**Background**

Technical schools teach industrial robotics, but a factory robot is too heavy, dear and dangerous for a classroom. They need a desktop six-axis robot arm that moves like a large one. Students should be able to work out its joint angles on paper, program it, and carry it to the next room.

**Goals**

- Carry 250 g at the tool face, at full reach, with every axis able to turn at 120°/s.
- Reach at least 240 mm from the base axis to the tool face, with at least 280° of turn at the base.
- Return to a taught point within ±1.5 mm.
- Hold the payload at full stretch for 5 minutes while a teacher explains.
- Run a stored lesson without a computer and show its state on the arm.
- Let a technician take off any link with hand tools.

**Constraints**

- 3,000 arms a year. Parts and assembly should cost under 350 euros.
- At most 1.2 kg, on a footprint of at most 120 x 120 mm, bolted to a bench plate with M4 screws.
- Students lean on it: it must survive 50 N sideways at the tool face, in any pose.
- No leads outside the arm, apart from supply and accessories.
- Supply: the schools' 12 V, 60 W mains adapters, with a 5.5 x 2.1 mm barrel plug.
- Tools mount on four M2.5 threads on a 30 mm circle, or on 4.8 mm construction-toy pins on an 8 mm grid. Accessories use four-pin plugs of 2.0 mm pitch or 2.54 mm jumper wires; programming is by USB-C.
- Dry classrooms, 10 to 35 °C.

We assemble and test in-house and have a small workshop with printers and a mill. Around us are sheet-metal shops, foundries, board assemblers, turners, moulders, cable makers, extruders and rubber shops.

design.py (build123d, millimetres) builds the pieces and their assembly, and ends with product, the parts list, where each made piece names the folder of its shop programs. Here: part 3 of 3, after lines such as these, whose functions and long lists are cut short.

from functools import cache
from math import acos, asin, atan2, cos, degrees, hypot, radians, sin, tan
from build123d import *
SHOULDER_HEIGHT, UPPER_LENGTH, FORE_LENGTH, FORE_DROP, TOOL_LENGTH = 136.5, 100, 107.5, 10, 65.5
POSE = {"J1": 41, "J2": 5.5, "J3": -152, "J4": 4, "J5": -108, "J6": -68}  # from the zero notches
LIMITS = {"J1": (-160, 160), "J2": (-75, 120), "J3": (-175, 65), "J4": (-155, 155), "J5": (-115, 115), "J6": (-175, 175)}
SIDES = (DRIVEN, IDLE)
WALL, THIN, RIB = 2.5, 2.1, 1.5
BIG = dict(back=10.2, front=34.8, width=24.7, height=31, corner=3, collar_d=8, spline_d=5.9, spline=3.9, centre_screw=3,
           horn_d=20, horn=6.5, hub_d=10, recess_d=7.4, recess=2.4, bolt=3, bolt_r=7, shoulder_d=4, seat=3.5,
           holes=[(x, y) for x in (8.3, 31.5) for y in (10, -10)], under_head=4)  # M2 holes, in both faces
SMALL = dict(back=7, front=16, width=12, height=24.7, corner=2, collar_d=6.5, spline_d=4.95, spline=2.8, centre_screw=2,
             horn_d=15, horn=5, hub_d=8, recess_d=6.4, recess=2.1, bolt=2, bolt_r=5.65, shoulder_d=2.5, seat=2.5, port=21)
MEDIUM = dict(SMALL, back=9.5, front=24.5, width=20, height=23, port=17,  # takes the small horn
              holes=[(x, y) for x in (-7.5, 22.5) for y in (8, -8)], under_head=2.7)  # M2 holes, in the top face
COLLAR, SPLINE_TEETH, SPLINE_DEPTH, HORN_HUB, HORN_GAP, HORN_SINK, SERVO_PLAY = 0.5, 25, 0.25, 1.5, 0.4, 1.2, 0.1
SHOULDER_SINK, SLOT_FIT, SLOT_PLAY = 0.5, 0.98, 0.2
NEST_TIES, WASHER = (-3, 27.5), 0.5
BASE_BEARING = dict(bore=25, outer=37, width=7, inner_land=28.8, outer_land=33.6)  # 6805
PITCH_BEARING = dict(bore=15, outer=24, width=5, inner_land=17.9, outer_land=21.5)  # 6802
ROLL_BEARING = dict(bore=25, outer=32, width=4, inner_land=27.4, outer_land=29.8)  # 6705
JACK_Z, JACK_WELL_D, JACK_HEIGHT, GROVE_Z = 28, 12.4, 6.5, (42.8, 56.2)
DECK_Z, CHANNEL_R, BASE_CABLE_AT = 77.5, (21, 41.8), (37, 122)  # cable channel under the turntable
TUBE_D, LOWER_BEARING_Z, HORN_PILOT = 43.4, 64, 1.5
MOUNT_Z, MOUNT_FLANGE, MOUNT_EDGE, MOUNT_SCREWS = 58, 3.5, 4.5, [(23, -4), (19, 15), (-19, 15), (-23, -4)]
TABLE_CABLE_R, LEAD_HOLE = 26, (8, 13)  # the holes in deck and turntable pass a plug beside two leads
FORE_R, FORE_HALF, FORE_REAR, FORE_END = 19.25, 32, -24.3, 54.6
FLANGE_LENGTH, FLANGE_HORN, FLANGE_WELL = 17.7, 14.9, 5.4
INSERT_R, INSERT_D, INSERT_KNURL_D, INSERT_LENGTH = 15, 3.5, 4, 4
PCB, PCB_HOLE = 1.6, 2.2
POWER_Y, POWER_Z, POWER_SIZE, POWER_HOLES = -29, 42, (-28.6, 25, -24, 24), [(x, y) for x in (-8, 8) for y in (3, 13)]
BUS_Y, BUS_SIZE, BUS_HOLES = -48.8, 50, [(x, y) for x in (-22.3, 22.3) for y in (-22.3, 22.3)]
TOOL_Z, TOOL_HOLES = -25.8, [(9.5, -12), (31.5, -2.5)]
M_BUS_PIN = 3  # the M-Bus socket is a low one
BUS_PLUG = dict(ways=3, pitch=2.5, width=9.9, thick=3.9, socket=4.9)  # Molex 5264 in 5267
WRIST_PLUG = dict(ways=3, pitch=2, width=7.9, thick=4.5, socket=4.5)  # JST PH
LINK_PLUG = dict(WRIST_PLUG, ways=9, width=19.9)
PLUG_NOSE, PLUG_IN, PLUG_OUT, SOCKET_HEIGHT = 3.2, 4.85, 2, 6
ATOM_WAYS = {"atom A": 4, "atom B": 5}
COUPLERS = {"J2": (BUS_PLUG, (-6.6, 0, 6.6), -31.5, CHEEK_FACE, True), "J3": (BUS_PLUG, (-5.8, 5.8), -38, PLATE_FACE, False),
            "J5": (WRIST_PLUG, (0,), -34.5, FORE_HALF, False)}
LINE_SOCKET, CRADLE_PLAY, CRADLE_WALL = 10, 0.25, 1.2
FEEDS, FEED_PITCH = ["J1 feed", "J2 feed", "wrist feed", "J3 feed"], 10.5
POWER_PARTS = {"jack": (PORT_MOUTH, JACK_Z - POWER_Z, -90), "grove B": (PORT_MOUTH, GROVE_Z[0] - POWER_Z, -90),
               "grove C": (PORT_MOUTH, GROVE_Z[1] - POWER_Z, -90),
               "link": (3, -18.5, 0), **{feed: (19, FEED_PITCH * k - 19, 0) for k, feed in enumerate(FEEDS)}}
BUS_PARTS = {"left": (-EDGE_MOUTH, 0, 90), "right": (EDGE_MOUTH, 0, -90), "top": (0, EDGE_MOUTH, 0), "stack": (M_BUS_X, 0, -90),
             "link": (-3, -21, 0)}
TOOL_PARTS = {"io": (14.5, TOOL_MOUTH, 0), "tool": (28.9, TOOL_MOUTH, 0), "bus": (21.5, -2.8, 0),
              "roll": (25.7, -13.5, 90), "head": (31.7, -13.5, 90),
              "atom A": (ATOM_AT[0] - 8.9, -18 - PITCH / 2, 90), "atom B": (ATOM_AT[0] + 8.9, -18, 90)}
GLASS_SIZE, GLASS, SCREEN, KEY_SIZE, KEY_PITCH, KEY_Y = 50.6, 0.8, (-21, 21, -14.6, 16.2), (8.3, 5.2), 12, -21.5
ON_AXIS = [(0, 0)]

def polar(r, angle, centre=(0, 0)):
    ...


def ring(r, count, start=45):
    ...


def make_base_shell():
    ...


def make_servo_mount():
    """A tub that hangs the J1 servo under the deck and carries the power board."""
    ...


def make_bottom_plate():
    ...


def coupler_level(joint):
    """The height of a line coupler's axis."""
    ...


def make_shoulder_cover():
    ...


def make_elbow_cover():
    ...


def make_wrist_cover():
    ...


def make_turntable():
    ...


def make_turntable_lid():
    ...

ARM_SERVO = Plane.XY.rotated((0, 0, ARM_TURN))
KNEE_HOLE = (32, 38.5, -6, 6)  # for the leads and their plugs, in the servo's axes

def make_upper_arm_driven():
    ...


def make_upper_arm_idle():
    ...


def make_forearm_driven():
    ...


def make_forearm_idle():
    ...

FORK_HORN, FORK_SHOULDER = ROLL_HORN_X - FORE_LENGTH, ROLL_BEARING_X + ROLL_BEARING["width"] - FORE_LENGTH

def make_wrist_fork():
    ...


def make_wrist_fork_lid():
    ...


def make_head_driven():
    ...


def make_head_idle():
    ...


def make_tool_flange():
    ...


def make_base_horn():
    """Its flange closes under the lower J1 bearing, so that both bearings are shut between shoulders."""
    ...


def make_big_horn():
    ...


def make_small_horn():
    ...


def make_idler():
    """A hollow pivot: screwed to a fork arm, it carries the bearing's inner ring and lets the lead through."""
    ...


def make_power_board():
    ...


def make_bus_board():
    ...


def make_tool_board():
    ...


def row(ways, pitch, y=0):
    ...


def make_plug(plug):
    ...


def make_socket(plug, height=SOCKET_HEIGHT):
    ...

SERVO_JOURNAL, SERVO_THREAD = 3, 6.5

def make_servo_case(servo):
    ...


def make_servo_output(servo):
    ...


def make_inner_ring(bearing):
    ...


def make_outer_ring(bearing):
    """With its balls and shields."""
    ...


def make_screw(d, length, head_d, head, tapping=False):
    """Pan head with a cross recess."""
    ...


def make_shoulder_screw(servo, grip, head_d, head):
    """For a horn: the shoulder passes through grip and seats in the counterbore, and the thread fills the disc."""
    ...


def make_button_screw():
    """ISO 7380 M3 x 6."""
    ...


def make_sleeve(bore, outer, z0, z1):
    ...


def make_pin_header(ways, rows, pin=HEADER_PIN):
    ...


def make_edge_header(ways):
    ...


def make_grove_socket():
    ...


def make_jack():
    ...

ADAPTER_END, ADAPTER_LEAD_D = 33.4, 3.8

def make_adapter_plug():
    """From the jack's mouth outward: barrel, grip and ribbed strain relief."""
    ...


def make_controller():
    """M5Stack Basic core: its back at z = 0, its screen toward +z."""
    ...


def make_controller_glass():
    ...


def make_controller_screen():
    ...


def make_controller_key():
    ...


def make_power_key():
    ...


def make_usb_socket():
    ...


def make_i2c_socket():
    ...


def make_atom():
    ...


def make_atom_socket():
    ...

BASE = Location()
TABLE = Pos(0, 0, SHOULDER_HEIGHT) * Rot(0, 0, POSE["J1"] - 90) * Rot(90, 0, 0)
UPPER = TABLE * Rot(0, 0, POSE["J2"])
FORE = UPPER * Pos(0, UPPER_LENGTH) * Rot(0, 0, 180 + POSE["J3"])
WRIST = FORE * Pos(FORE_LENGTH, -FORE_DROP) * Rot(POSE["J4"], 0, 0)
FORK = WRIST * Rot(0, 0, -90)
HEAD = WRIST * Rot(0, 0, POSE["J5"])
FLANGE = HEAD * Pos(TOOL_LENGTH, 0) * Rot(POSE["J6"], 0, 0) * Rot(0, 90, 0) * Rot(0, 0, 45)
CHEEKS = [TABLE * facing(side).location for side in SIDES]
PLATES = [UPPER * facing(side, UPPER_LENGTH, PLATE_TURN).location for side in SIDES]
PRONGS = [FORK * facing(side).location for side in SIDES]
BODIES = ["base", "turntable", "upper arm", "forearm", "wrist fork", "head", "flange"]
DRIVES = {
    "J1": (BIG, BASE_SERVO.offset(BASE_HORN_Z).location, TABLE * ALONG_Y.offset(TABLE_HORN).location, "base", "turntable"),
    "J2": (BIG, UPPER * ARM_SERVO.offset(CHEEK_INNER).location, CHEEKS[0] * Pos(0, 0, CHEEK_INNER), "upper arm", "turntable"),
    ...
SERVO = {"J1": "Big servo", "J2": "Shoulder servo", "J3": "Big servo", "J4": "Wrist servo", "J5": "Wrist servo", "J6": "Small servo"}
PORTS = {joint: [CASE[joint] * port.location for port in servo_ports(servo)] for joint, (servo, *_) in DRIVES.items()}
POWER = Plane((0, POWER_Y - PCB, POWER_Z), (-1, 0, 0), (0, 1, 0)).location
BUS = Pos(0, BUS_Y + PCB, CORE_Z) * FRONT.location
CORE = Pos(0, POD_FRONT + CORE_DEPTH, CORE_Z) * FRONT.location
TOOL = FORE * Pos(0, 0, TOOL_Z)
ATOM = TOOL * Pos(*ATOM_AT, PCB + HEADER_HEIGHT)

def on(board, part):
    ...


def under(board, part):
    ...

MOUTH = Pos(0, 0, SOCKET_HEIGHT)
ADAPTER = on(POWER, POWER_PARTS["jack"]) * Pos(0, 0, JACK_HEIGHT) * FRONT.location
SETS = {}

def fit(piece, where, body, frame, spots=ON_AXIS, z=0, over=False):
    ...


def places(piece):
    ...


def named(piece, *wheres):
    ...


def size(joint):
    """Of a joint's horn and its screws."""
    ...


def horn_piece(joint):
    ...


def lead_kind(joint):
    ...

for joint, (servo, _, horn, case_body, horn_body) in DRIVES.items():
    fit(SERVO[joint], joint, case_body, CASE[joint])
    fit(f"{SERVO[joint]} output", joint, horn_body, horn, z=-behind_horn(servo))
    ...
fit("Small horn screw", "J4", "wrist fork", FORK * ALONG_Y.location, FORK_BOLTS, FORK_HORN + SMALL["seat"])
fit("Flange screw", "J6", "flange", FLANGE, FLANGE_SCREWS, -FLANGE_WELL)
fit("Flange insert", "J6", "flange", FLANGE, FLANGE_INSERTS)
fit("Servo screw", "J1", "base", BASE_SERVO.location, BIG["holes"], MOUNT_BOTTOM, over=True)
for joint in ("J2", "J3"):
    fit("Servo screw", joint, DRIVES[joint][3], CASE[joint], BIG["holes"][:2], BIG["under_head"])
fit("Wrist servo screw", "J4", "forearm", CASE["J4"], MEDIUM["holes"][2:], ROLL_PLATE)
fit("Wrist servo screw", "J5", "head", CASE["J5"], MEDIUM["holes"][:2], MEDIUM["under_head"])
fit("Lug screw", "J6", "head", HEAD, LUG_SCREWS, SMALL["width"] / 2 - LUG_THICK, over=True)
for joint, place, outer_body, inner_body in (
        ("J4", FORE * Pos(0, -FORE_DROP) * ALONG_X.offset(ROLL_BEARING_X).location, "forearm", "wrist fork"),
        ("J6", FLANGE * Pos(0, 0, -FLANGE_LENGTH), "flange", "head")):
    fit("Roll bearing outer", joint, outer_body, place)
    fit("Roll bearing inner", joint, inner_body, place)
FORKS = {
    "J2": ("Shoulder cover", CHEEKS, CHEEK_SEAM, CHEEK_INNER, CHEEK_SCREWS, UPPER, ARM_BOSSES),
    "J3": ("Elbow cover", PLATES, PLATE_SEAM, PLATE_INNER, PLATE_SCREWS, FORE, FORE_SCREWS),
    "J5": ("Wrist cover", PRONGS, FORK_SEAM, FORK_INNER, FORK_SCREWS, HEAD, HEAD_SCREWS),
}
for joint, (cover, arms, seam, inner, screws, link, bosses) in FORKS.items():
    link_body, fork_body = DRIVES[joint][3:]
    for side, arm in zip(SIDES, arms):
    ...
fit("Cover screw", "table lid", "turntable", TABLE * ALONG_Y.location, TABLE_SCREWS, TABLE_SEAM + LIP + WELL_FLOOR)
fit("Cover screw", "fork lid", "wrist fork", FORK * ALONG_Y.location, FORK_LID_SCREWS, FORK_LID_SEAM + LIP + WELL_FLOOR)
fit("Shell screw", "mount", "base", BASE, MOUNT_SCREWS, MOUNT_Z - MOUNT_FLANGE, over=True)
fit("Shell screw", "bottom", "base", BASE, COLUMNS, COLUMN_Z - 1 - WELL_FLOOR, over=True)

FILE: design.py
fit("Board screw", "power", "base", POWER, POWER_HOLES, over=True)
fit("Board screw", "bus", "base", BUS, BUS_HOLES, PCB)
fit("Board screw", "tool", "forearm", TOOL, TOOL_HOLES, PCB)

for name in ("grove B", "grove C"):
    fit("Grove socket", "power", "base", on(POWER, POWER_PARTS[name]))
fit("Grove socket", "tool", "forearm", on(TOOL, TOOL_PARTS["tool"]))
for name in ("left", "right"):
    fit("Side header", "bus", "base", under(BUS, BUS_PARTS[name]))
fit("Controller key", "core", "base", CORE, row(3, KEY_PITCH))
SOCKETS = {**{feed: ("Bus", "base", on(POWER, POWER_PARTS[feed])) for feed in FEEDS},
           "tool bus": ("Bus", "forearm", on(TOOL, TOOL_PARTS["bus"])),
           **{f"{name} bus": ("Wrist", "forearm", on(TOOL, TOOL_PARTS[name])) for name in ("roll", "head")},
           "power link": ("Link", "base", on(POWER, POWER_PARTS["link"])), "bus link": ("Link", "base", under(BUS, BUS_PARTS["link"]))}
for where, (kind, body, place) in SOCKETS.items():
    fit(f"{kind} socket", where, body, place)
    fit(f"{kind} plug", where, body, place * MOUTH)
LINE_MOUTHS = {}
for joint, (_, across, along, _, on_edge) in COUPLERS.items():
    arm, body, wide = FORKS[joint][1][1], DRIVES[joint][4], (0, 0, 1) if on_edge else (-1, 0, 0)
    LINE_MOUTHS[joint] = [arm * Plane((x, along, coupler_level(joint)), wide, (0, -1, 0)).location for x in across]
    for k, mouth in enumerate(LINE_MOUTHS[joint]):
        fit(f"{lead_kind(joint)} line socket", (joint, k), body, mouth, z=-LINE_SOCKET)
        fit(f"{lead_kind(joint)} plug", (joint, k), body, mouth)
USED_PORTS = {"J1": [0], "J2": [1], "J3": [1], "J4": [0], "J5": [0, 1], "J6": [1]}
for joint, used in USED_PORTS.items():
    for k in used:
        fit(f"{lead_kind(joint)} plug", joint, DRIVES[joint][3], PORTS[joint][k])
for piece, body in (("Base bearing outer", "base"), ("Base bearing inner", "turntable")):
    fit(piece, "deck", body, BASE, z=DECK_Z)
    fit(piece, "J1", body, BASE, z=LOWER_BEARING_Z)


# ======================================================================== Leads
def at(frame, *point):
    return (frame * Pos(*point)).position


def way(frame, *direction):
    return list(at(frame, *direction) - frame.position)


def via(body, frame, *points):
    return [(body, at(frame, *point)) for point in points]


def lead(d, corners, finish="black plastic", bend=3.3):
    """A lead laid from corner to corner, each rounded to bend x d."""
    points = [point for _, point in corners]
    runs = [(b - a).normalized() for a, b in zip(points, points[1:])]
    through = [[corners[0][0], list(points[0]), list(runs[0])]]
    for (body, point), before, after in zip(corners[1:], runs, runs[1:]):
        back = max(bend * d * tan(radians(before.get_angle(after)) / 2), 0.8)
        through += [[body, list(point - before * back), list(before)], [body, list(point + after * back), list(after)]]
    return {"d": d, "finish": finish, "through": through + [[corners[-1][0], list(points[-1]), list(runs[-1])]]}


def leaving(body, mouth, straight):
    return via(body, mouth, (0, 0, PLUG_OUT), (0, 0, PLUG_OUT + straight))


def entering(body, mouth, straight):
    return leaving(body, mouth, straight)[::-1]


def beyond(body, mouth, straight):
    """Out of the tail of a line socket."""
    return via(body, mouth, (0, 0, -LINE_SOCKET), (0, 0, -LINE_SOCKET - straight))


def rolling_loop(aside, level):
    """From this level up through the deck, round the outer wall of its channel and back round the inner one.
    The bend rolls along as J1 turns."""
    (deck_r, deck_angle), table_angle, bend_angle, z = BASE_CABLE_AT, POSE["J1"] + 90, 225, DECK_Z + 4
    outer, inner = deck_r + 1 + aside, TABLE_CABLE_R - 1 - aside
    spots = [(deck_r + aside, deck_angle), *[(outer, angle) for angle in range(deck_angle + 22, bend_angle - 10, 22)]]
    spots += [(outer + 1, bend_angle + 2 * aside), (inner, bend_angle + 2 * aside)]
    spots += [(inner, angle) for angle in range(bend_angle - 25, table_angle + 15, -24)]
    up = (aside - TABLE_CABLE_R, z - SHOULDER_HEIGHT, 0)
    return (via("base", BASE, (*polar(*spots[0]), level), *[(*polar(*spot), z) for spot in spots])
            + via("turntable", TABLE, up, (up[0], -44, -1)))


def leads():
    # A lead has 20 mm more than is drawn at each coupler, and 60 mm inside base and forearm, so that it can be plugged
    big, small = 1.3, 1  # 22 and 26 AWG
    mouth = {where: place * MOUTH for where, (_, _, place) in SOCKETS.items()}
    feed_x, feed_z = mouth["J1 feed"].position.X, {feed: mouth[feed].position.Z for feed in FEEDS}
    shoulder, elbow, (wrist,) = LINE_MOUTHS.values()
    cheek_z, plate_z, prong_z, low = coupler_level("J2"), coupler_level("J3"), FORE_HALF - THIN - 1, MOUNT_Z - MOUNT_FLANGE - 3.2
    knee, arm_servo, roll = sum(KNEE_HOLE[:2]) / 2, UPPER * ARM_SERVO.location, FORE * Pos(0, -FORE_DROP)

    def to_cheek(k, level):
        """From a feed to the shoulder's coupler k."""
        x, y = 10.5 + 3.5 * k, 1.5 * k - 45.5
        return (rolling_loop(1.5 - 1.5 * k, level) + via("turntable", CHEEKS[1], (x, y, 18), (x, y, cheek_z))
                + entering("turntable", shoulder[k], 10 - 2.6 * k))

    def from_cheek(k, z):
        """From that coupler over the idler's screw and through its bore."""
        x = 2.5 * (k - 1)
        return (beyond("turntable", shoulder[k], 3) + via("turntable", CHEEKS[1], (2 * x, -13, cheek_z + 2.5), (x, 1.5, cheek_z + 2.5))
                + via("upper arm", CHEEKS[1], (x, 1.5, z)))

    def to_elbow(k):
        """Across the knee to the elbow's coupler k."""
        y = 5 * k - 2.5
        return (from_cheek(k + 1, 19) + via("upper arm", arm_servo, (19, 4 + 3 * k, -19), (knee, y, -22), (knee, y, -plate_z))
                + entering("upper arm", elbow[k], 24 - 7 * k))

    def from_elbow(k, z):
        x = 4 * k - 2
        return beyond("upper arm", elbow[k], 5) + via("upper arm", PLATES[1], (x, 2, plate_z)) + via("forearm", PLATES[1], (x, 2, z))

    bight = [(36, 7, -12.5), (44.5, 6.5, -12.5), (44.5, 5.5, -26), (44.5, -4.5, -26), (43.9, -0.5, -16)]  # for the 310 degrees of J4
    inside = [
        (big, leaving("base", mouth["J1 feed"], 14) + via("base", BASE, (feed_x, 4, 19), (-5.6, 15, 19))
         + entering("base", PORTS["J1"][0], 6.5)),
        (big, leaving("base", mouth["J2 feed"], 20) + to_cheek(0, feed_z["J2 feed"])),
        (big, leaving("base", mouth["wrist feed"], 20) + to_cheek(1, feed_z["wrist feed"])),
        (big, leaving("base", mouth["J3 feed"], 3) + via("base", BASE, (feed_x, -11, low)) + to_cheek(2, low)),
        (big, from_cheek(0, 15) + via("upper arm", arm_servo, (17, -6, -15)) + entering("upper arm", PORTS["J2"][1], 4.5)),
        (big, to_elbow(0)),
        (big, to_elbow(1)),
        (big, from_elbow(0, 11.4) + entering("forearm", mouth["tool bus"], 4.8)),
        (big, from_elbow(1, 15) + via("forearm", FORE, (-20, 0.5, -15)) + entering("forearm", PORTS["J3"][1], 7.8)),
        (small, leaving("forearm", mouth["roll bus"], 4) + via("forearm", roll, (26.2, -15.5, -12.2))
         + entering("forearm", PORTS["J4"][0], 3.5)),
        (small, leaving("forearm", mouth["head bus"], 3.7) + via("forearm", roll, *bight)
         + via("wrist fork", FORK, (0, FORK_HORN - 4.8, -8.3), (0, -46.8, -8.3), (0, -46.8, -coupler_level("J5")))
         + entering("wrist fork", wrist, 5)[1:]),
        (small, beyond("wrist fork", wrist, 3.5) + via("wrist fork", PRONGS[1], (0, -15.5, prong_z), (0, 1, prong_z))
         + via("head", HEAD, (0, -1, -10.8), (-8, 15.5, -10.8)) + entering("head", PORTS["J5"][1], 3.5)),
        (small, leaving("head", PORTS["J5"][0], 3.5) + via("head", HEAD, (8, -15.5, -6), (16, -2, -11.5))
         + entering("head", PORTS["J6"][1], 3.5)),
    ]
    link_x = mouth["power link"].position.X
    link = leaving("base", mouth["power link"], 4.2) + via("base", BASE, (link_x, -16.8, 10.3), (link_x, -35.2, 10.3))
    supply = [["base", list(at(ADAPTER, 0, 0, ADAPTER_END)), [1, 0, 0]]]
    for x, z, slope in ((100, 27.6, 0.02), (140, 29.2, 0), (172, 23.5, -0.3), (203, 14.5, -0.2), (235, 11, -0.08)):
        supply.append(["base", [x, POWER_Y + JACK_HEIGHT, z], [1, 0, slope]])
    return [lead(small, link + entering("base", mouth["bus link"], 4), "grey plastic"), *[lead(*each) for each in inside],
            {"d": ADAPTER_LEAD_D, "finish": "black rubber", "through": supply}]


# ======================================================================== Order of assembly
def put(copies, frame=BASE, direction=(0, 0, 1), travel=40):
    return {"put": [copies] if isinstance(copies, str) else copies, "from": way(frame, *direction), "travel": travel}


def first(*copies):
    return {"put": list(copies)}


def group(name, *steps):
    return {"group": name, "steps": list(steps)}


def drive(joint):
    return named(SERVO[joint], joint) + named(f"{SERVO[joint]} output", joint)


def coupler(joint, k):
    return named(f"{lead_kind(joint)} line socket", (joint, k)) + named(f"{lead_kind(joint)} plug", (joint, k))


def horned(joint):
    pieces = horn_piece(joint), f"{size(joint)} horn washer", f"{size(joint)} centre screw"
    return [put(named(piece, joint), DRIVES[joint][1], travel=15) for piece in pieces]


def servo_group(joint):
    """A servo, centred, with its plugs and its horn; the horns of J5 and J6 follow from outside."""
    plugs = zip(named(f"{lead_kind(joint)} plug", joint), USED_PORTS[joint])
    return group(f"{joint} drive", first(*drive(joint)),
                 *(horned(joint) if joint not in ("J5", "J6") else []), *[put(plug, PORTS[joint][k], travel=10) for plug, k in plugs])


def plugged(*wheres):
    return [put(named(f"{SOCKETS[where][0]} plug", where), SOCKETS[where][2], travel=10) for where in wheres]


def bearing(joint):
    kind = "Base" if joint == "J1" else "Pitch" if joint in FORKS else "Roll"
    return named(f"{kind} bearing outer", joint) + named(f"{kind} bearing inner", joint)


def pivoted(joint):
    """Screws a link, once slid into its fork, to horn and idler, couples its leads and fits both covers."""
    cover, arms = FORKS[joint][:2]
    steps = [put(named("Idler", joint), arms[1]), put(named("Idler screw", joint), arms[1]),
             put(named(f"{size(joint)} horn screw", joint), arms[0])]
    for k, mouth in enumerate(LINE_MOUTHS[joint]):
        socket, plug = coupler(joint, k)
        steps += [group(f"{joint} coupler {k + 1}", first(socket), put(plug, mouth, travel=10)),
                  put(f"@{joint} coupler {k + 1}", arms[1], travel=20)]
    return steps + [put(named(piece, (joint, side)), arm) for side, arm in zip(SIDES, arms) for piece in (cover, "Cover screw")]


DOWN, AHEAD, UP = (0, 0, -1), (1, 0, 0), (0, 1, 0)
CORE_COPIES = ["Controller-1", "Controller glass-1", "Controller screen-1", "Power key-1", "USB socket-1", "I2C socket-1",
               *named("Controller key", "core")]
MODULE_HEADERS = ["Short module header-1", "Module header-1"]
SOLDERED = {
    "Power board-1": ["Power jack-1", *named("Grove socket", "power"), *named("Bus socket", *FEEDS), *named("Link socket", "power link")],
    "Bus board-1": ["Stacking header-1", *named("Side header", "bus"), "Top header-1", *named("Link socket", "bus link")],
    "Tool board-1": ["Tool header-1", *named("Grove socket", "tool"), *named("Bus socket", "tool bus"),
                     *named("Wrist socket", "roll bus", "head bus"), *MODULE_HEADERS],
}


def order():
    # A link is shut with the tails of its leads hanging out. They go through the hub, or through the idle arm's hole, first; they lie in
    # that arm's groove while the link slides in, the idler is slipped over them, and they are coupled under the cover.
    # Each plug is listed with its servo or board, though a lead's second plug goes in only when both are in reach
    return [
        *[servo_group(joint) for joint in DRIVES],
        group("power board", first("Power board-1"), put(SOLDERED["Power board-1"], POWER), *plugged(*FEEDS, "power link")),
        group("bus board", first("Bus board-1"), put(SOLDERED["Bus board-1"][0], BUS), put(SOLDERED["Bus board-1"][1:], BUS, DOWN),
              *plugged("bus link")),
        group("tool board", first("Tool board-1"), put(SOLDERED["Tool board-1"], TOOL), *plugged("tool bus", "roll bus", "head bus"),
              put(["Atom-1", "Atom socket-1"], TOOL)),
        group("flange", first("Tool flange-1"), put(named("Flange insert", "J6"), FLANGE)),
        group("head lid", first("Head idle half-1"), put(bearing("J5"), HEAD, DOWN)),
        group("head", first("Head driven half-1"), put("@J5 drive", HEAD, DOWN, 50), put(named("Wrist servo screw", "J5"), HEAD),
              *horned("J5"), {"put": ["@J6 drive"], "path": [way(HEAD, -3.6, 0, 0), way(HEAD, 0, 0, -50)]},
              put(named("Lug screw", "J6"), HEAD, DOWN), *horned("J6"), put("@head lid", HEAD, DOWN, 50),
              put(named("Shell screw", "J5"), HEAD, DOWN), put(bearing("J6"), FLANGE), put("@flange", FLANGE),
              put(named("Flange screw", "J6"), FLANGE)),
        group("forearm lid", first("Forearm idle half-1"), put(bearing("J3"), FORE, DOWN),
              {"put": ["@tool board"], "path": [way(FORE, 0, 2.2, 0), way(FORE, 0, 0, 45)]},
              put(named("Board screw", "tool"), FORE, travel=45)),
        group("forearm", first("Forearm driven half-1"), put("@J3 drive", FORE, DOWN, 60), put(named("Servo screw", "J3"), FORE),
              put("@J4 drive", FORE, DOWN), put(named("Wrist servo screw", "J4"), FORE, AHEAD),
              put(bearing("J4"), FORE, DOWN), put("@forearm lid", FORE, DOWN, 50),
              put(named("Shell screw", "J3"), FORE, DOWN, 45),
              put("Wrist fork-1", FORK, UP), put(named("Small horn screw", "J4"), FORK, UP, 85), put("Wrist fork lid-1", FORK, UP, 75),
              put(named("Cover screw", "fork lid"), FORK, UP, 75),
              put("@head", FORK, UP, 70), *pivoted("J5")),
        group("upper arm lid", first("Upper arm idle half-1"), put(bearing("J2"), UPPER, DOWN)),
        group("upper arm", first("Upper arm driven half-1"), put("@J2 drive", UPPER, DOWN, 60), put(named("Servo screw", "J2"), UPPER),
              put("@upper arm lid", UPPER, DOWN, 50), put(named("Shell screw", "J2"), UPPER, DOWN, 50)),
        group("mount", first("Servo mount-1"), put("@J1 drive", travel=50), put(named("Servo screw", "J1"), BASE, DOWN),
              put("@power board", POWER, DOWN), put(named("Board screw", "power"), POWER, DOWN)),
        group("turntable", first("Turntable-1"), put(["Base bearing outer-1", "Base bearing inner-1"], BASE, DOWN)),
        group("base", first("Base shell-1"),
              put(bearing("J1"), BASE, DOWN, 80), put("@mount", BASE, DOWN, 90), put(named("Shell screw", "mount"), BASE, DOWN, 80),
              put("@bus board", BUS), put(named("Board screw", "bus"), BUS), put(CORE_COPIES, BUS),
              put("Bottom plate-1", BASE, DOWN, 45), put(named("Shell screw", "bottom"), BASE, DOWN, 45)),
        first("@base"),
        # The turntable shuts the channel: the three feeds are first laid in their loop and threaded through it
        put("@turntable"),
        put(named("Big horn screw", "J1"), travel=115), put("Turntable lid-1", travel=80),
        put(named("Cover screw", "table lid"), travel=80),
        put("@upper arm", travel=70), *pivoted("J2"),
        put("@forearm", PLATES[1], UP, 70), *pivoted("J3"),
        put("Adapter plug-1", ADAPTER),
    ]


def joins():
    soldered = [[board, copy, "solder"] for board, copies in SOLDERED.items() for copy in copies]
    # One ring slides by hand where a link comes off: the outer one in deck and tool flange, the inner one on idlers and J1's lower journal
    pressed = [("Turntable-1", "Base bearing inner-1"), ("Base shell-1", bearing("J1")[0]), ("Wrist fork-1", bearing("J4")[1]),
               ("Head driven half-1", bearing("J6")[1])]
    pressed += [(f"{half} idle half-1", bearing(joint)[0]) for joint, half in (("J2", "Upper arm"), ("J3", "Forearm"), ("J5", "Head"))]
    # The inserts are melted in with a hot tip, so that the plastic flows into the knurl
    pressed += [("Tool flange-1", insert) for insert in named("Flange insert", "J6")]
    # Plugs and the two controllers are held by the friction of their spring contacts, and pull out by hand
    pressed += [("Stacking header-1", "Controller-1"), ("Power jack-1", "Adapter plug-1"), *[(pins, "Atom-1") for pins in MODULE_HEADERS]]
    pressed += [(*named(f"{kind} socket", where), *named(f"{kind} plug", where)) for where, (kind, _, _) in SOCKETS.items()]
    pressed += [(drive(joint)[0], plug) for joint in DRIVES for plug in named(f"{lead_kind(joint)} plug", joint)]
    pressed += [coupler(joint, k) for joint, mouths in LINE_MOUTHS.items() for k in range(len(mouths))]
    return soldered + [[*pair, "press"] for pair in pressed]


def tapped(d, pitch, spots, z0, z1):
    return [{"male": False, "d": d, "pitch": pitch, "from": [x, y, z0], "to": [x, y, z1]} for x, y in spots]


def shoulder_screw(servo, grip, pitch):
    """The name and the thread of a horn screw."""
    shoulder, length = grip + SHOULDER_SINK, grip + servo["horn"] - HORN_HUB
    return {"bought": f"pan head shoulder screw M{servo['bolt']}, shoulder {servo['shoulder_d']} x {shoulder:g}, with locking patch",
            "threads": [{"male": True, "d": servo["bolt"], "pitch": pitch, "from": [0, 0, -shoulder], "to": [0, 0, -length]}]}


def travel(joint):
    return [limit - POSE[joint] for limit in LIMITS[joint]]


def moved(seconds, **angles):
    return {"move": {joint: angle - POSE[joint] for joint, angle in angles.items()}, "seconds": seconds}


if __name__ == "__main__":
    def copies(piece, shape):
        return [place * shape for place in places(piece)]

    short_screw, long_screw = make_screw(2, 6, 3.8, 1.66, tapping=True), make_screw(2, 8, 3.8, 1.66, tapping=True)
    assembly = Compound(children=[
        BASE * make_base_shell(),  # Base shell-1
        BASE * make_servo_mount(),  # Servo mount-1
        BASE * make_bottom_plate(),  # Bottom plate-1
        TABLE * make_turntable(),  # Turntable-1
        TABLE * make_turntable_lid(),  # Turntable lid-1
        *copies("Shoulder cover", make_shoulder_cover()),  # Shoulder cover
        UPPER * make_upper_arm_driven(),  # Upper arm driven half-1
        UPPER * make_upper_arm_idle(),  # Upper arm idle half-1
        *copies("Elbow cover", make_elbow_cover()),  # Elbow cover
        FORE * make_forearm_driven(),  # Forearm driven half-1
        FORE * make_forearm_idle(),  # Forearm idle half-1
        FORK * make_wrist_fork(),  # Wrist fork-1
        FORK * make_wrist_fork_lid(),  # Wrist fork lid-1
        *copies("Wrist cover", make_wrist_cover()),  # Wrist cover
        HEAD * make_head_driven(),  # Head driven half-1
        HEAD * make_head_idle(),  # Head idle half-1
        FLANGE * make_tool_flange(),  # Tool flange-1

        *copies("Base horn", make_base_horn()),  # Base horn
        *copies("Big horn", make_big_horn()),  # Big horn
        *copies("Small horn", make_small_horn()),  # Small horn
        *copies("Idler", make_idler()),  # Idler
        POWER * make_power_board(),  # Power board-1
        BUS * make_bus_board(),  # Bus board-1
        TOOL * make_tool_board(),  # Tool board-1
        *copies("Big servo", make_servo_case(BIG)),  # Big servo
        *copies("Big servo output", make_servo_output(BIG)),  # Big servo output
        *copies("Shoulder servo", make_servo_case(BIG)),  # Shoulder servo
        *copies("Shoulder servo output", make_servo_output(BIG)),  # Shoulder servo output
        *copies("Wrist servo", make_servo_case(MEDIUM)),  # Wrist servo
        *copies("Wrist servo output", make_servo_output(MEDIUM)),  # Wrist servo output
        *copies("Small servo", make_servo_case(SMALL)),  # Small servo
        *copies("Small servo output", make_servo_output(SMALL)),  # Small servo output
        *copies("Base bearing outer", make_outer_ring(BASE_BEARING)),  # Base bearing outer
        *copies("Base bearing inner", make_inner_ring(BASE_BEARING)),  # Base bearing inner
        *copies("Pitch bearing outer", make_outer_ring(PITCH_BEARING)),  # Pitch bearing outer
        *copies("Pitch bearing inner", make_inner_ring(PITCH_BEARING)),  # Pitch bearing inner
        *copies("Roll bearing outer", make_outer_ring(ROLL_BEARING)),  # Roll bearing outer
        *copies("Roll bearing inner", make_inner_ring(ROLL_BEARING)),  # Roll bearing inner
        CORE * make_controller(),  # Controller-1
        CORE * make_controller_glass(),  # Controller glass-1
        CORE * make_controller_screen(),  # Controller screen-1
        *copies("Controller key", make_controller_key()),  # Controller key
        CORE * make_power_key(),  # Power key-1
        CORE * make_usb_socket(),  # USB socket-1
        CORE * make_i2c_socket(),  # I2C socket-1
        ATOM * make_atom(),  # Atom-1
        ATOM * make_atom_socket(),  # Atom socket-1
        on(POWER, POWER_PARTS["jack"]) * make_jack(),  # Power jack-1
        ADAPTER * make_adapter_plug(),  # Adapter plug-1
        *copies("Grove socket", make_grove_socket()),  # Grove socket
        *copies("Side header", make_edge_header(15)),  # Side header
        under(BUS, BUS_PARTS["top"]) * make_edge_header(8),  # Top header-1
        on(TOOL, TOOL_PARTS["io"]) * make_edge_header(6),  # Tool header-1
        on(BUS, BUS_PARTS["stack"]) * make_pin_header(15, 2, M_BUS_PIN),  # Stacking header-1
        on(TOOL, TOOL_PARTS["atom A"]) * make_pin_header(ATOM_WAYS["atom A"], 1),  # Short module header-1
        on(TOOL, TOOL_PARTS["atom B"]) * make_pin_header(ATOM_WAYS["atom B"], 1),  # Module header-1
        *copies("Bus socket", make_socket(BUS_PLUG)),  # Bus socket
        *copies("Wrist socket", make_socket(WRIST_PLUG)),  # Wrist socket
        *copies("Link socket", make_socket(LINK_PLUG)),  # Link socket
        *copies("Bus line socket", make_socket(BUS_PLUG, LINE_SOCKET)),  # Bus line socket
        *copies("Wrist line socket", make_socket(WRIST_PLUG, LINE_SOCKET)),  # Wrist line socket
        *copies("Bus plug", make_plug(BUS_PLUG)),  # Bus plug
        *copies("Wrist plug", make_plug(WRIST_PLUG)),  # Wrist plug
        *copies("Link plug", make_plug(LINK_PLUG)),  # Link plug
        *copies("Flange insert", make_sleeve(2.5, INSERT_D, -INSERT_LENGTH, 0)),  # Flange insert
        *copies("Big horn washer", make_sleeve(3.2, 7, 0, WASHER)),  # Big horn washer
        *copies("Small horn washer", make_sleeve(2.7, 6, 0, WASHER)),  # Small horn washer
        *copies("Big centre screw", make_button_screw()),  # Big centre screw
        *copies("Small centre screw", make_screw(2, 5, 4, 1.6)),  # Small centre screw
        *copies("Big horn screw", make_shoulder_screw(BIG, BIG["seat"], 6, 2.4)),  # Big horn screw
        *copies("Small horn screw", make_shoulder_screw(SMALL, SMALL["seat"], 4, 1.6)),  # Small horn screw
        *copies("Flange screw", make_shoulder_screw(SMALL, FLANGE_HORN - FLANGE_WELL, 4, 1.6)),  # Flange screw
        *copies("Servo screw", make_screw(2, 8, 4, 1.6)),  # Servo screw
        *copies("Wrist servo screw", make_screw(2, 6, 4, 1.6)),  # Wrist servo screw
        *copies("Lug screw", short_screw),  # Lug screw
        *copies("Cover screw", short_screw),  # Cover screw
        *copies("Idler screw", short_screw),  # Idler screw
        *copies("Board screw", short_screw),  # Board screw
        *copies("Shell screw", long_screw),  # Shell screw
    ])

    LIGHT, DARK, BLACK, IVORY = "#c4c7c4 plastic", "#565b62 plastic", "#141414 plastic", "#e6dcc0 plastic"
    BIG_SERVO = "serial bus servo 12 V 2.7 A, 2.9 N m stall, 345:1 steel gears, 12-bit magnetic encoder (STS3215 class)"
    SHOULDER_SERVO = "serial bus servo 12 V, 4.9 N m stall, current set to 2.7 A, steel gears, 12-bit magnetic encoder (STS3250 class)"
    WRIST_SERVO = "serial bus servo 12 V, 1.4 N m stall, current set to 0.75 A, 320:1 steel gears, 12-bit magnetic encoder (HLS3915 class)"
    SMALL_SERVO = "serial bus servo 12 V 0.6 A, 0.45 N m stall, metal gears, 12-bit magnetic encoder, case with two flat lugs"
    # At full reach with 250 g at the flange, J2 needs 1.34 N m, J3 0.65, J4 and J5 0.18; centred 50 further out, 1.46, 0.77 and 0.3.
    # Reaching 120 degrees a second in 0.3 s adds about a fifth.
    # The shells have no vents. Held out at full reach, J2 loses 3.7 W and reaches its cut-out's 70 C in about ten minutes.
    TORQUES = {"Big servo": (0.97, 2.9), "Shoulder servo": (1.57, 3.1), "Wrist servo": (0.44, 0.7), "Small servo": (0.15, 0.45)}
    CONTROLLER = "M5Stack Basic core, ESP32 controller module 5 V 0.3 A with 2 inch screen"
    ATOM_UNIT = "M5Stack Atom, ESP32 controller module 5 V 0.1 A"
    ROLL_UNIT = "thin-section ball bearing 6705-2RS, 25 x 32 x 4"

    def made(name, material, finish, **more):
        return {name: {"folder": name.lower().replace(" ", "_"), "material": material, "finish": finish, **more}}

    def unit(name, bought, finish, material, grams, **more):
        return {name: {"bought": bought, "finish": finish, "material": material, "grams": grams, **more}}

    def output_thread(servo, pitch):
        return tapped(servo["centre_screw"], pitch, ON_AXIS, COLLAR + servo["spline"], 0.7 - SERVO_JOURNAL)

    def horn_threads(servo, pitch):
        return tapped(servo["bolt"], pitch, ring(servo["bolt_r"], 4), -SHOULDER_SINK, HORN_HUB - servo["horn"])

    def case_threads(servo):
        return tapped(2, 0.4, servo["holes"], 0, -SERVO_THREAD)

    def horn_screw(name, servo, grip, pitch, grams):
        return unit(name, finish="steel", material="steel", grams=grams, **shoulder_screw(servo, grip, pitch))

    CASE_THREADS = case_threads(BIG) + tapped(2, 0.4, BIG["holes"], -BIG["height"], SERVO_THREAD - BIG["height"])
    PIECES = [
        *[made(name, "PC-ABS", DARK) for name in ("Base shell", "Servo mount", "Bottom plate")],
        *[made(name, "PC-ABS", LIGHT) for name in (
            "Turntable", "Turntable lid", "Shoulder cover", "Upper arm driven half", "Upper arm idle half", "Elbow cover",
            "Forearm driven half", "Forearm idle half", "Wrist fork", "Wrist fork lid", "Wrist cover",
            "Head driven half", "Head idle half", "Tool flange")],
        *[made(name, "aluminium 6061-T6", "aluminium", threads=horn_threads(BIG, 0.5)) for name in ("Base horn", "Big horn")],
        made("Small horn", "aluminium 6061-T6", "aluminium", threads=horn_threads(SMALL, 0.4)),
        made("Idler", "aluminium 6061-T6", "aluminium"),
        *[made(name, "FR4", "green plastic") for name in ("Power board", "Bus board", "Tool board")],
        unit("Big servo", BIG_SERVO, BLACK, "PA6-GF30", 53.4, threads=CASE_THREADS),
        unit("Big servo output", BIG_SERVO, "steel", "steel", 1.6, threads=output_thread(BIG, 0.5)),
        unit("Shoulder servo", SHOULDER_SERVO, "#2b2d31 paint", "aluminium", 72.9, threads=CASE_THREADS),
        unit("Shoulder servo output", SHOULDER_SERVO, "steel", "steel", 1.6, threads=output_thread(BIG, 0.5)),
        unit("Wrist servo", WRIST_SERVO, "#2b2d31 paint", "aluminium", 34.8, threads=case_threads(MEDIUM)),
        unit("Wrist servo output", WRIST_SERVO, "steel", "steel", 1, threads=output_thread(MEDIUM, 0.4)),
        unit("Small servo", SMALL_SERVO, "#2b2d31 paint", "aluminium", 19),
        unit("Small servo output", SMALL_SERVO, "steel", "steel", 1, threads=output_thread(SMALL, 0.4)),
        unit("Roll bearing outer", ROLL_UNIT, "steel", "bearing steel 100Cr6", 4.5),
        unit("Roll bearing inner", ROLL_UNIT, "steel", "bearing steel 100Cr6", 2.5),
        unit("Controller", CONTROLLER, "#202123 plastic", "PC", 28), unit("Controller glass", CONTROLLER, "#060606 plastic", "glass", 2),
        unit("Controller screen", CONTROLLER, "#26282b plastic", "glass", 6),
        unit("Controller key", CONTROLLER, "#e4e4e4 plastic", "PC", 0.1),
        unit("Power key", CONTROLLER, "#d02a2a plastic", "PC", 0.1), unit("USB socket", CONTROLLER, "steel", "stainless steel 304", 0.6),
        unit("I2C socket", CONTROLLER, "#7c1820 plastic", "PA6", 0.4),
        unit("Atom", ATOM_UNIT, "#303134 plastic", "PC", 7), unit("Atom socket", ATOM_UNIT, "#e0b48c plastic", "PA6", 0.4),
        unit("Power jack", "DC barrel jack 5.5 x 2.1, 5 A, board mount", BLACK, "PBT-GF30", 1.5),
        unit("Adapter plug", "barrel plug 5.5 x 2.1 and lead of the stop button in the supply, 12 V 5 A", "#1c1c1c plastic", "PVC", 6),
        unit("Grove socket", "Grove HY2.0 socket, 4 ways, right angle", IVORY, "PA6", 0.4),
        unit("Side header", "socket header 1 x 15, 2.54 mm, right angle, surface mount", BLACK, "PBT-GF30", 1.4),
        unit("Top header", "socket header 1 x 8, 2.54 mm, right angle", BLACK, "PBT-GF30", 0.8),
        unit("Tool header", "socket header 1 x 6, 2.54 mm, right angle", "#23507c plastic", "PBT-GF30", 0.6),
        unit("Stacking header", "pin header 2 x 15, 2.54 mm, surface mount, 3 mm pins (M5Stack M-Bus)", BLACK, "PBT-GF30", 1.8),
        unit("Module header", "pin header 1 x 5, 2.54 mm, surface mount", BLACK, "PBT-GF30", 0.3),
        unit("Short module header", "pin header 1 x 4, 2.54 mm, surface mount", BLACK, "PBT-GF30", 0.25),
        unit("Bus line socket", "wire-to-wire crimp socket for Molex 5264, 3 ways, 3 A", IVORY, "PA6", 0.4),
        unit("Wrist line socket", "wire-to-wire crimp socket for JST PH, 3 ways, 2 A", IVORY, "PA6", 0.3),
        unit("Bus socket", "Molex 5267 socket, 3 ways, 3 A", IVORY, "PA6", 0.3),
        unit("Bus plug", "Molex 5264 crimp plug, 3 ways, 3 A", IVORY, "PA6", 0.2),
        unit("Wrist socket", "JST PH socket, 3 ways, 2 A", IVORY, "PA6", 0.2),
        unit("Wrist plug", "JST PH crimp plug, 3 ways, 2 A", IVORY, "PA6", 0.15),
        unit("Link socket", "JST PH socket, 9 ways, 2 A", IVORY, "PA6", 0.5),
        unit("Link plug", "JST PH crimp plug, 9 ways, 2 A", IVORY, "PA6", 0.4),
        horn_screw("Big horn screw", BIG, BIG["seat"], 0.5, 1), horn_screw("Small horn screw", SMALL, SMALL["seat"], 0.4, 0.3),
        horn_screw("Flange screw", SMALL, FLANGE_HORN - FLANGE_WELL, 0.4, 0.6),
        {name: {"bought": bought} for name, bought in {
            "Base bearing outer": "BEARING 6805", "Base bearing inner": "BEARING 6805",
            "Pitch bearing outer": "BEARING 6802", "Pitch bearing inner": "BEARING 6802",
            "Flange insert": "INSERT M2.5x4", "Big horn washer": "ISO7089 M3", "Small horn washer": "ISO7089 M2.5",
            "Big centre screw": "ISO7380 M3x6", "Small centre screw": "ISO7045 M2x5",
            "Servo screw": "ISO7045 M2x8", "Wrist servo screw": "ISO7045 M2x6", "Lug screw": "TAPPING 2x6",
            "Cover screw": "TAPPING 2x6", "Idler screw": "TAPPING 2x6", "Board screw": "TAPPING 2x6", "Shell screw": "TAPPING 2x8",
        }.items()},
    ]
    SINGLES = {
        "base": ["Base shell-1"],
        "turntable": ["Turntable-1", "Turntable lid-1"],
        "upper arm": ["Upper arm driven half-1", "Upper arm idle half-1"],
        "forearm": ["Forearm driven half-1", "Forearm idle half-1", "Tool board-1", "Tool header-1", "Atom-1", "Atom socket-1",
                    *MODULE_HEADERS],
        "wrist fork": ["Wrist fork-1", "Wrist fork lid-1"],
        "head": ["Head driven half-1", "Head idle half-1"],
        "flange": ["Tool flange-1"],
    }
    AXES = {"J1": (TABLE, UP), "J2": (UPPER, (0, 0, 1)), "J3": (FORE, (0, 0, 1)), "J4": (WRIST, AHEAD), "J5": (HEAD, (0, 0, 1)),
            "J6": (FLANGE, (0, 0, 1))}

    product = {
        "name": "Desktop six-axis robot arm",
        "yearly": 3000,
        "pieces": {name: piece for some in PIECES for name, piece in some.items()},
        "bodies": {body: SINGLES[body] + [f"{piece}-{k}" for piece, some in SETS.items()
                                          for k, copy in enumerate(some, 1) if copy[1] == body] for body in BODIES},
        "joins": joins(),
        "joints": [{"name": joint, "type": "hinge", "on": BODIES[k], "moves": BODIES[k + 1], "at": list(frame.position),
                    "axis": way(frame, *axis), "range": travel(joint)}
                   for k, (joint, (frame, axis)) in enumerate(AXES.items())],
        "drives": [{"joint": joint, "by": drive(joint), "rated": TORQUES[servo][0], "peak": TORQUES[servo][1],
                    "speed": 120, "brake": False} for joint, servo in SERVO.items()],
        "tools": [{"on": "Tool flange-1", "at": list(FLANGE.position), "payload_kg": 0.25}],
        # Rails. 12 V 5 A: adapter, jack and 5 A fuse on the power board. Four feeds, each with a 3 A self-resetting fuse and 3 A plugs:
        #   J1 feed: 2.7 A at peak. J2 feed: 2.7 A at peak, 1.15 A at full reach. J3 feed: 2.7 A at peak, 0.6 A at full reach.
        #   Wrist feed, to the tool board: 2.7 A at peak, 0.3 A at full reach. There, each behind a 1.5 A self-resetting fuse and on 2 A
        #   plugs, go the roll lead (J4, 0.75 A at peak) and the head lead (J5 and J6, 0.75 + 0.6 A); its converter takes up to 0.6 A.
        #   The adapter bears full reach (2.25 A with the controllers) and one axis at its peak on top, not all peaks at once: a shunt
        #   gives the controller the feeds' sum on G34, and above 4.5 A it slows the move and lowers the servos' current limits.
        #   5 V 2 A: step-down converter on the power board, for its Grove sockets and, through link lead and bus board, the controller.
        #   5 V 1.2 A: step-down converter on the tool board, for the Atom and, behind a 1.1 A self-resetting fuse, the tool's sockets.
        # Each servo holds its own motor driver, encoder and overload cut-out, and has no brake. All hang on one half-duplex data line.
        # The arm stops on command. The latching stop button in the supply lead, out of the arm's reach, cuts every drive. There is no fan.
        "cables": leads(),
        "order": order(),
        "show": [
            moved(1.3, J1=-95, J2=25, J3=-30, J4=0, J5=20, J6=0),
            moved(0.7, J1=-95, J2=55, J3=-5, J4=0, J5=40, J6=0),
            moved(1.1, J1=0, J2=-10, J3=-25, J4=80, J5=-45, J6=90),
            moved(1.1, J1=105, J2=25, J3=-20, J4=0, J5=70, J6=150),
            moved(0.6, J1=105, J2=55, J3=-5, J4=0, J5=40, J6=150),
            moved(1.9, **POSE),
        ],
        "carries": [{"on": ["Tool flange-1"], "newtons": 2.5}],
        "stands": False,  # the foot is bolted to a plate or a clamp
        "mounted": ["Base shell-1"],
        "spec": {"grams": 1100, "volts": 12, "watts": 60, "mates": [["Tool flange-1", f"PCD {2 * INSERT_R}"]],
                 "loads": [{"on": "Tool flange-1", "newtons": 50, "way": way(UPPER, 0, 0, 1)}]},  # a hand's push from the side
    }
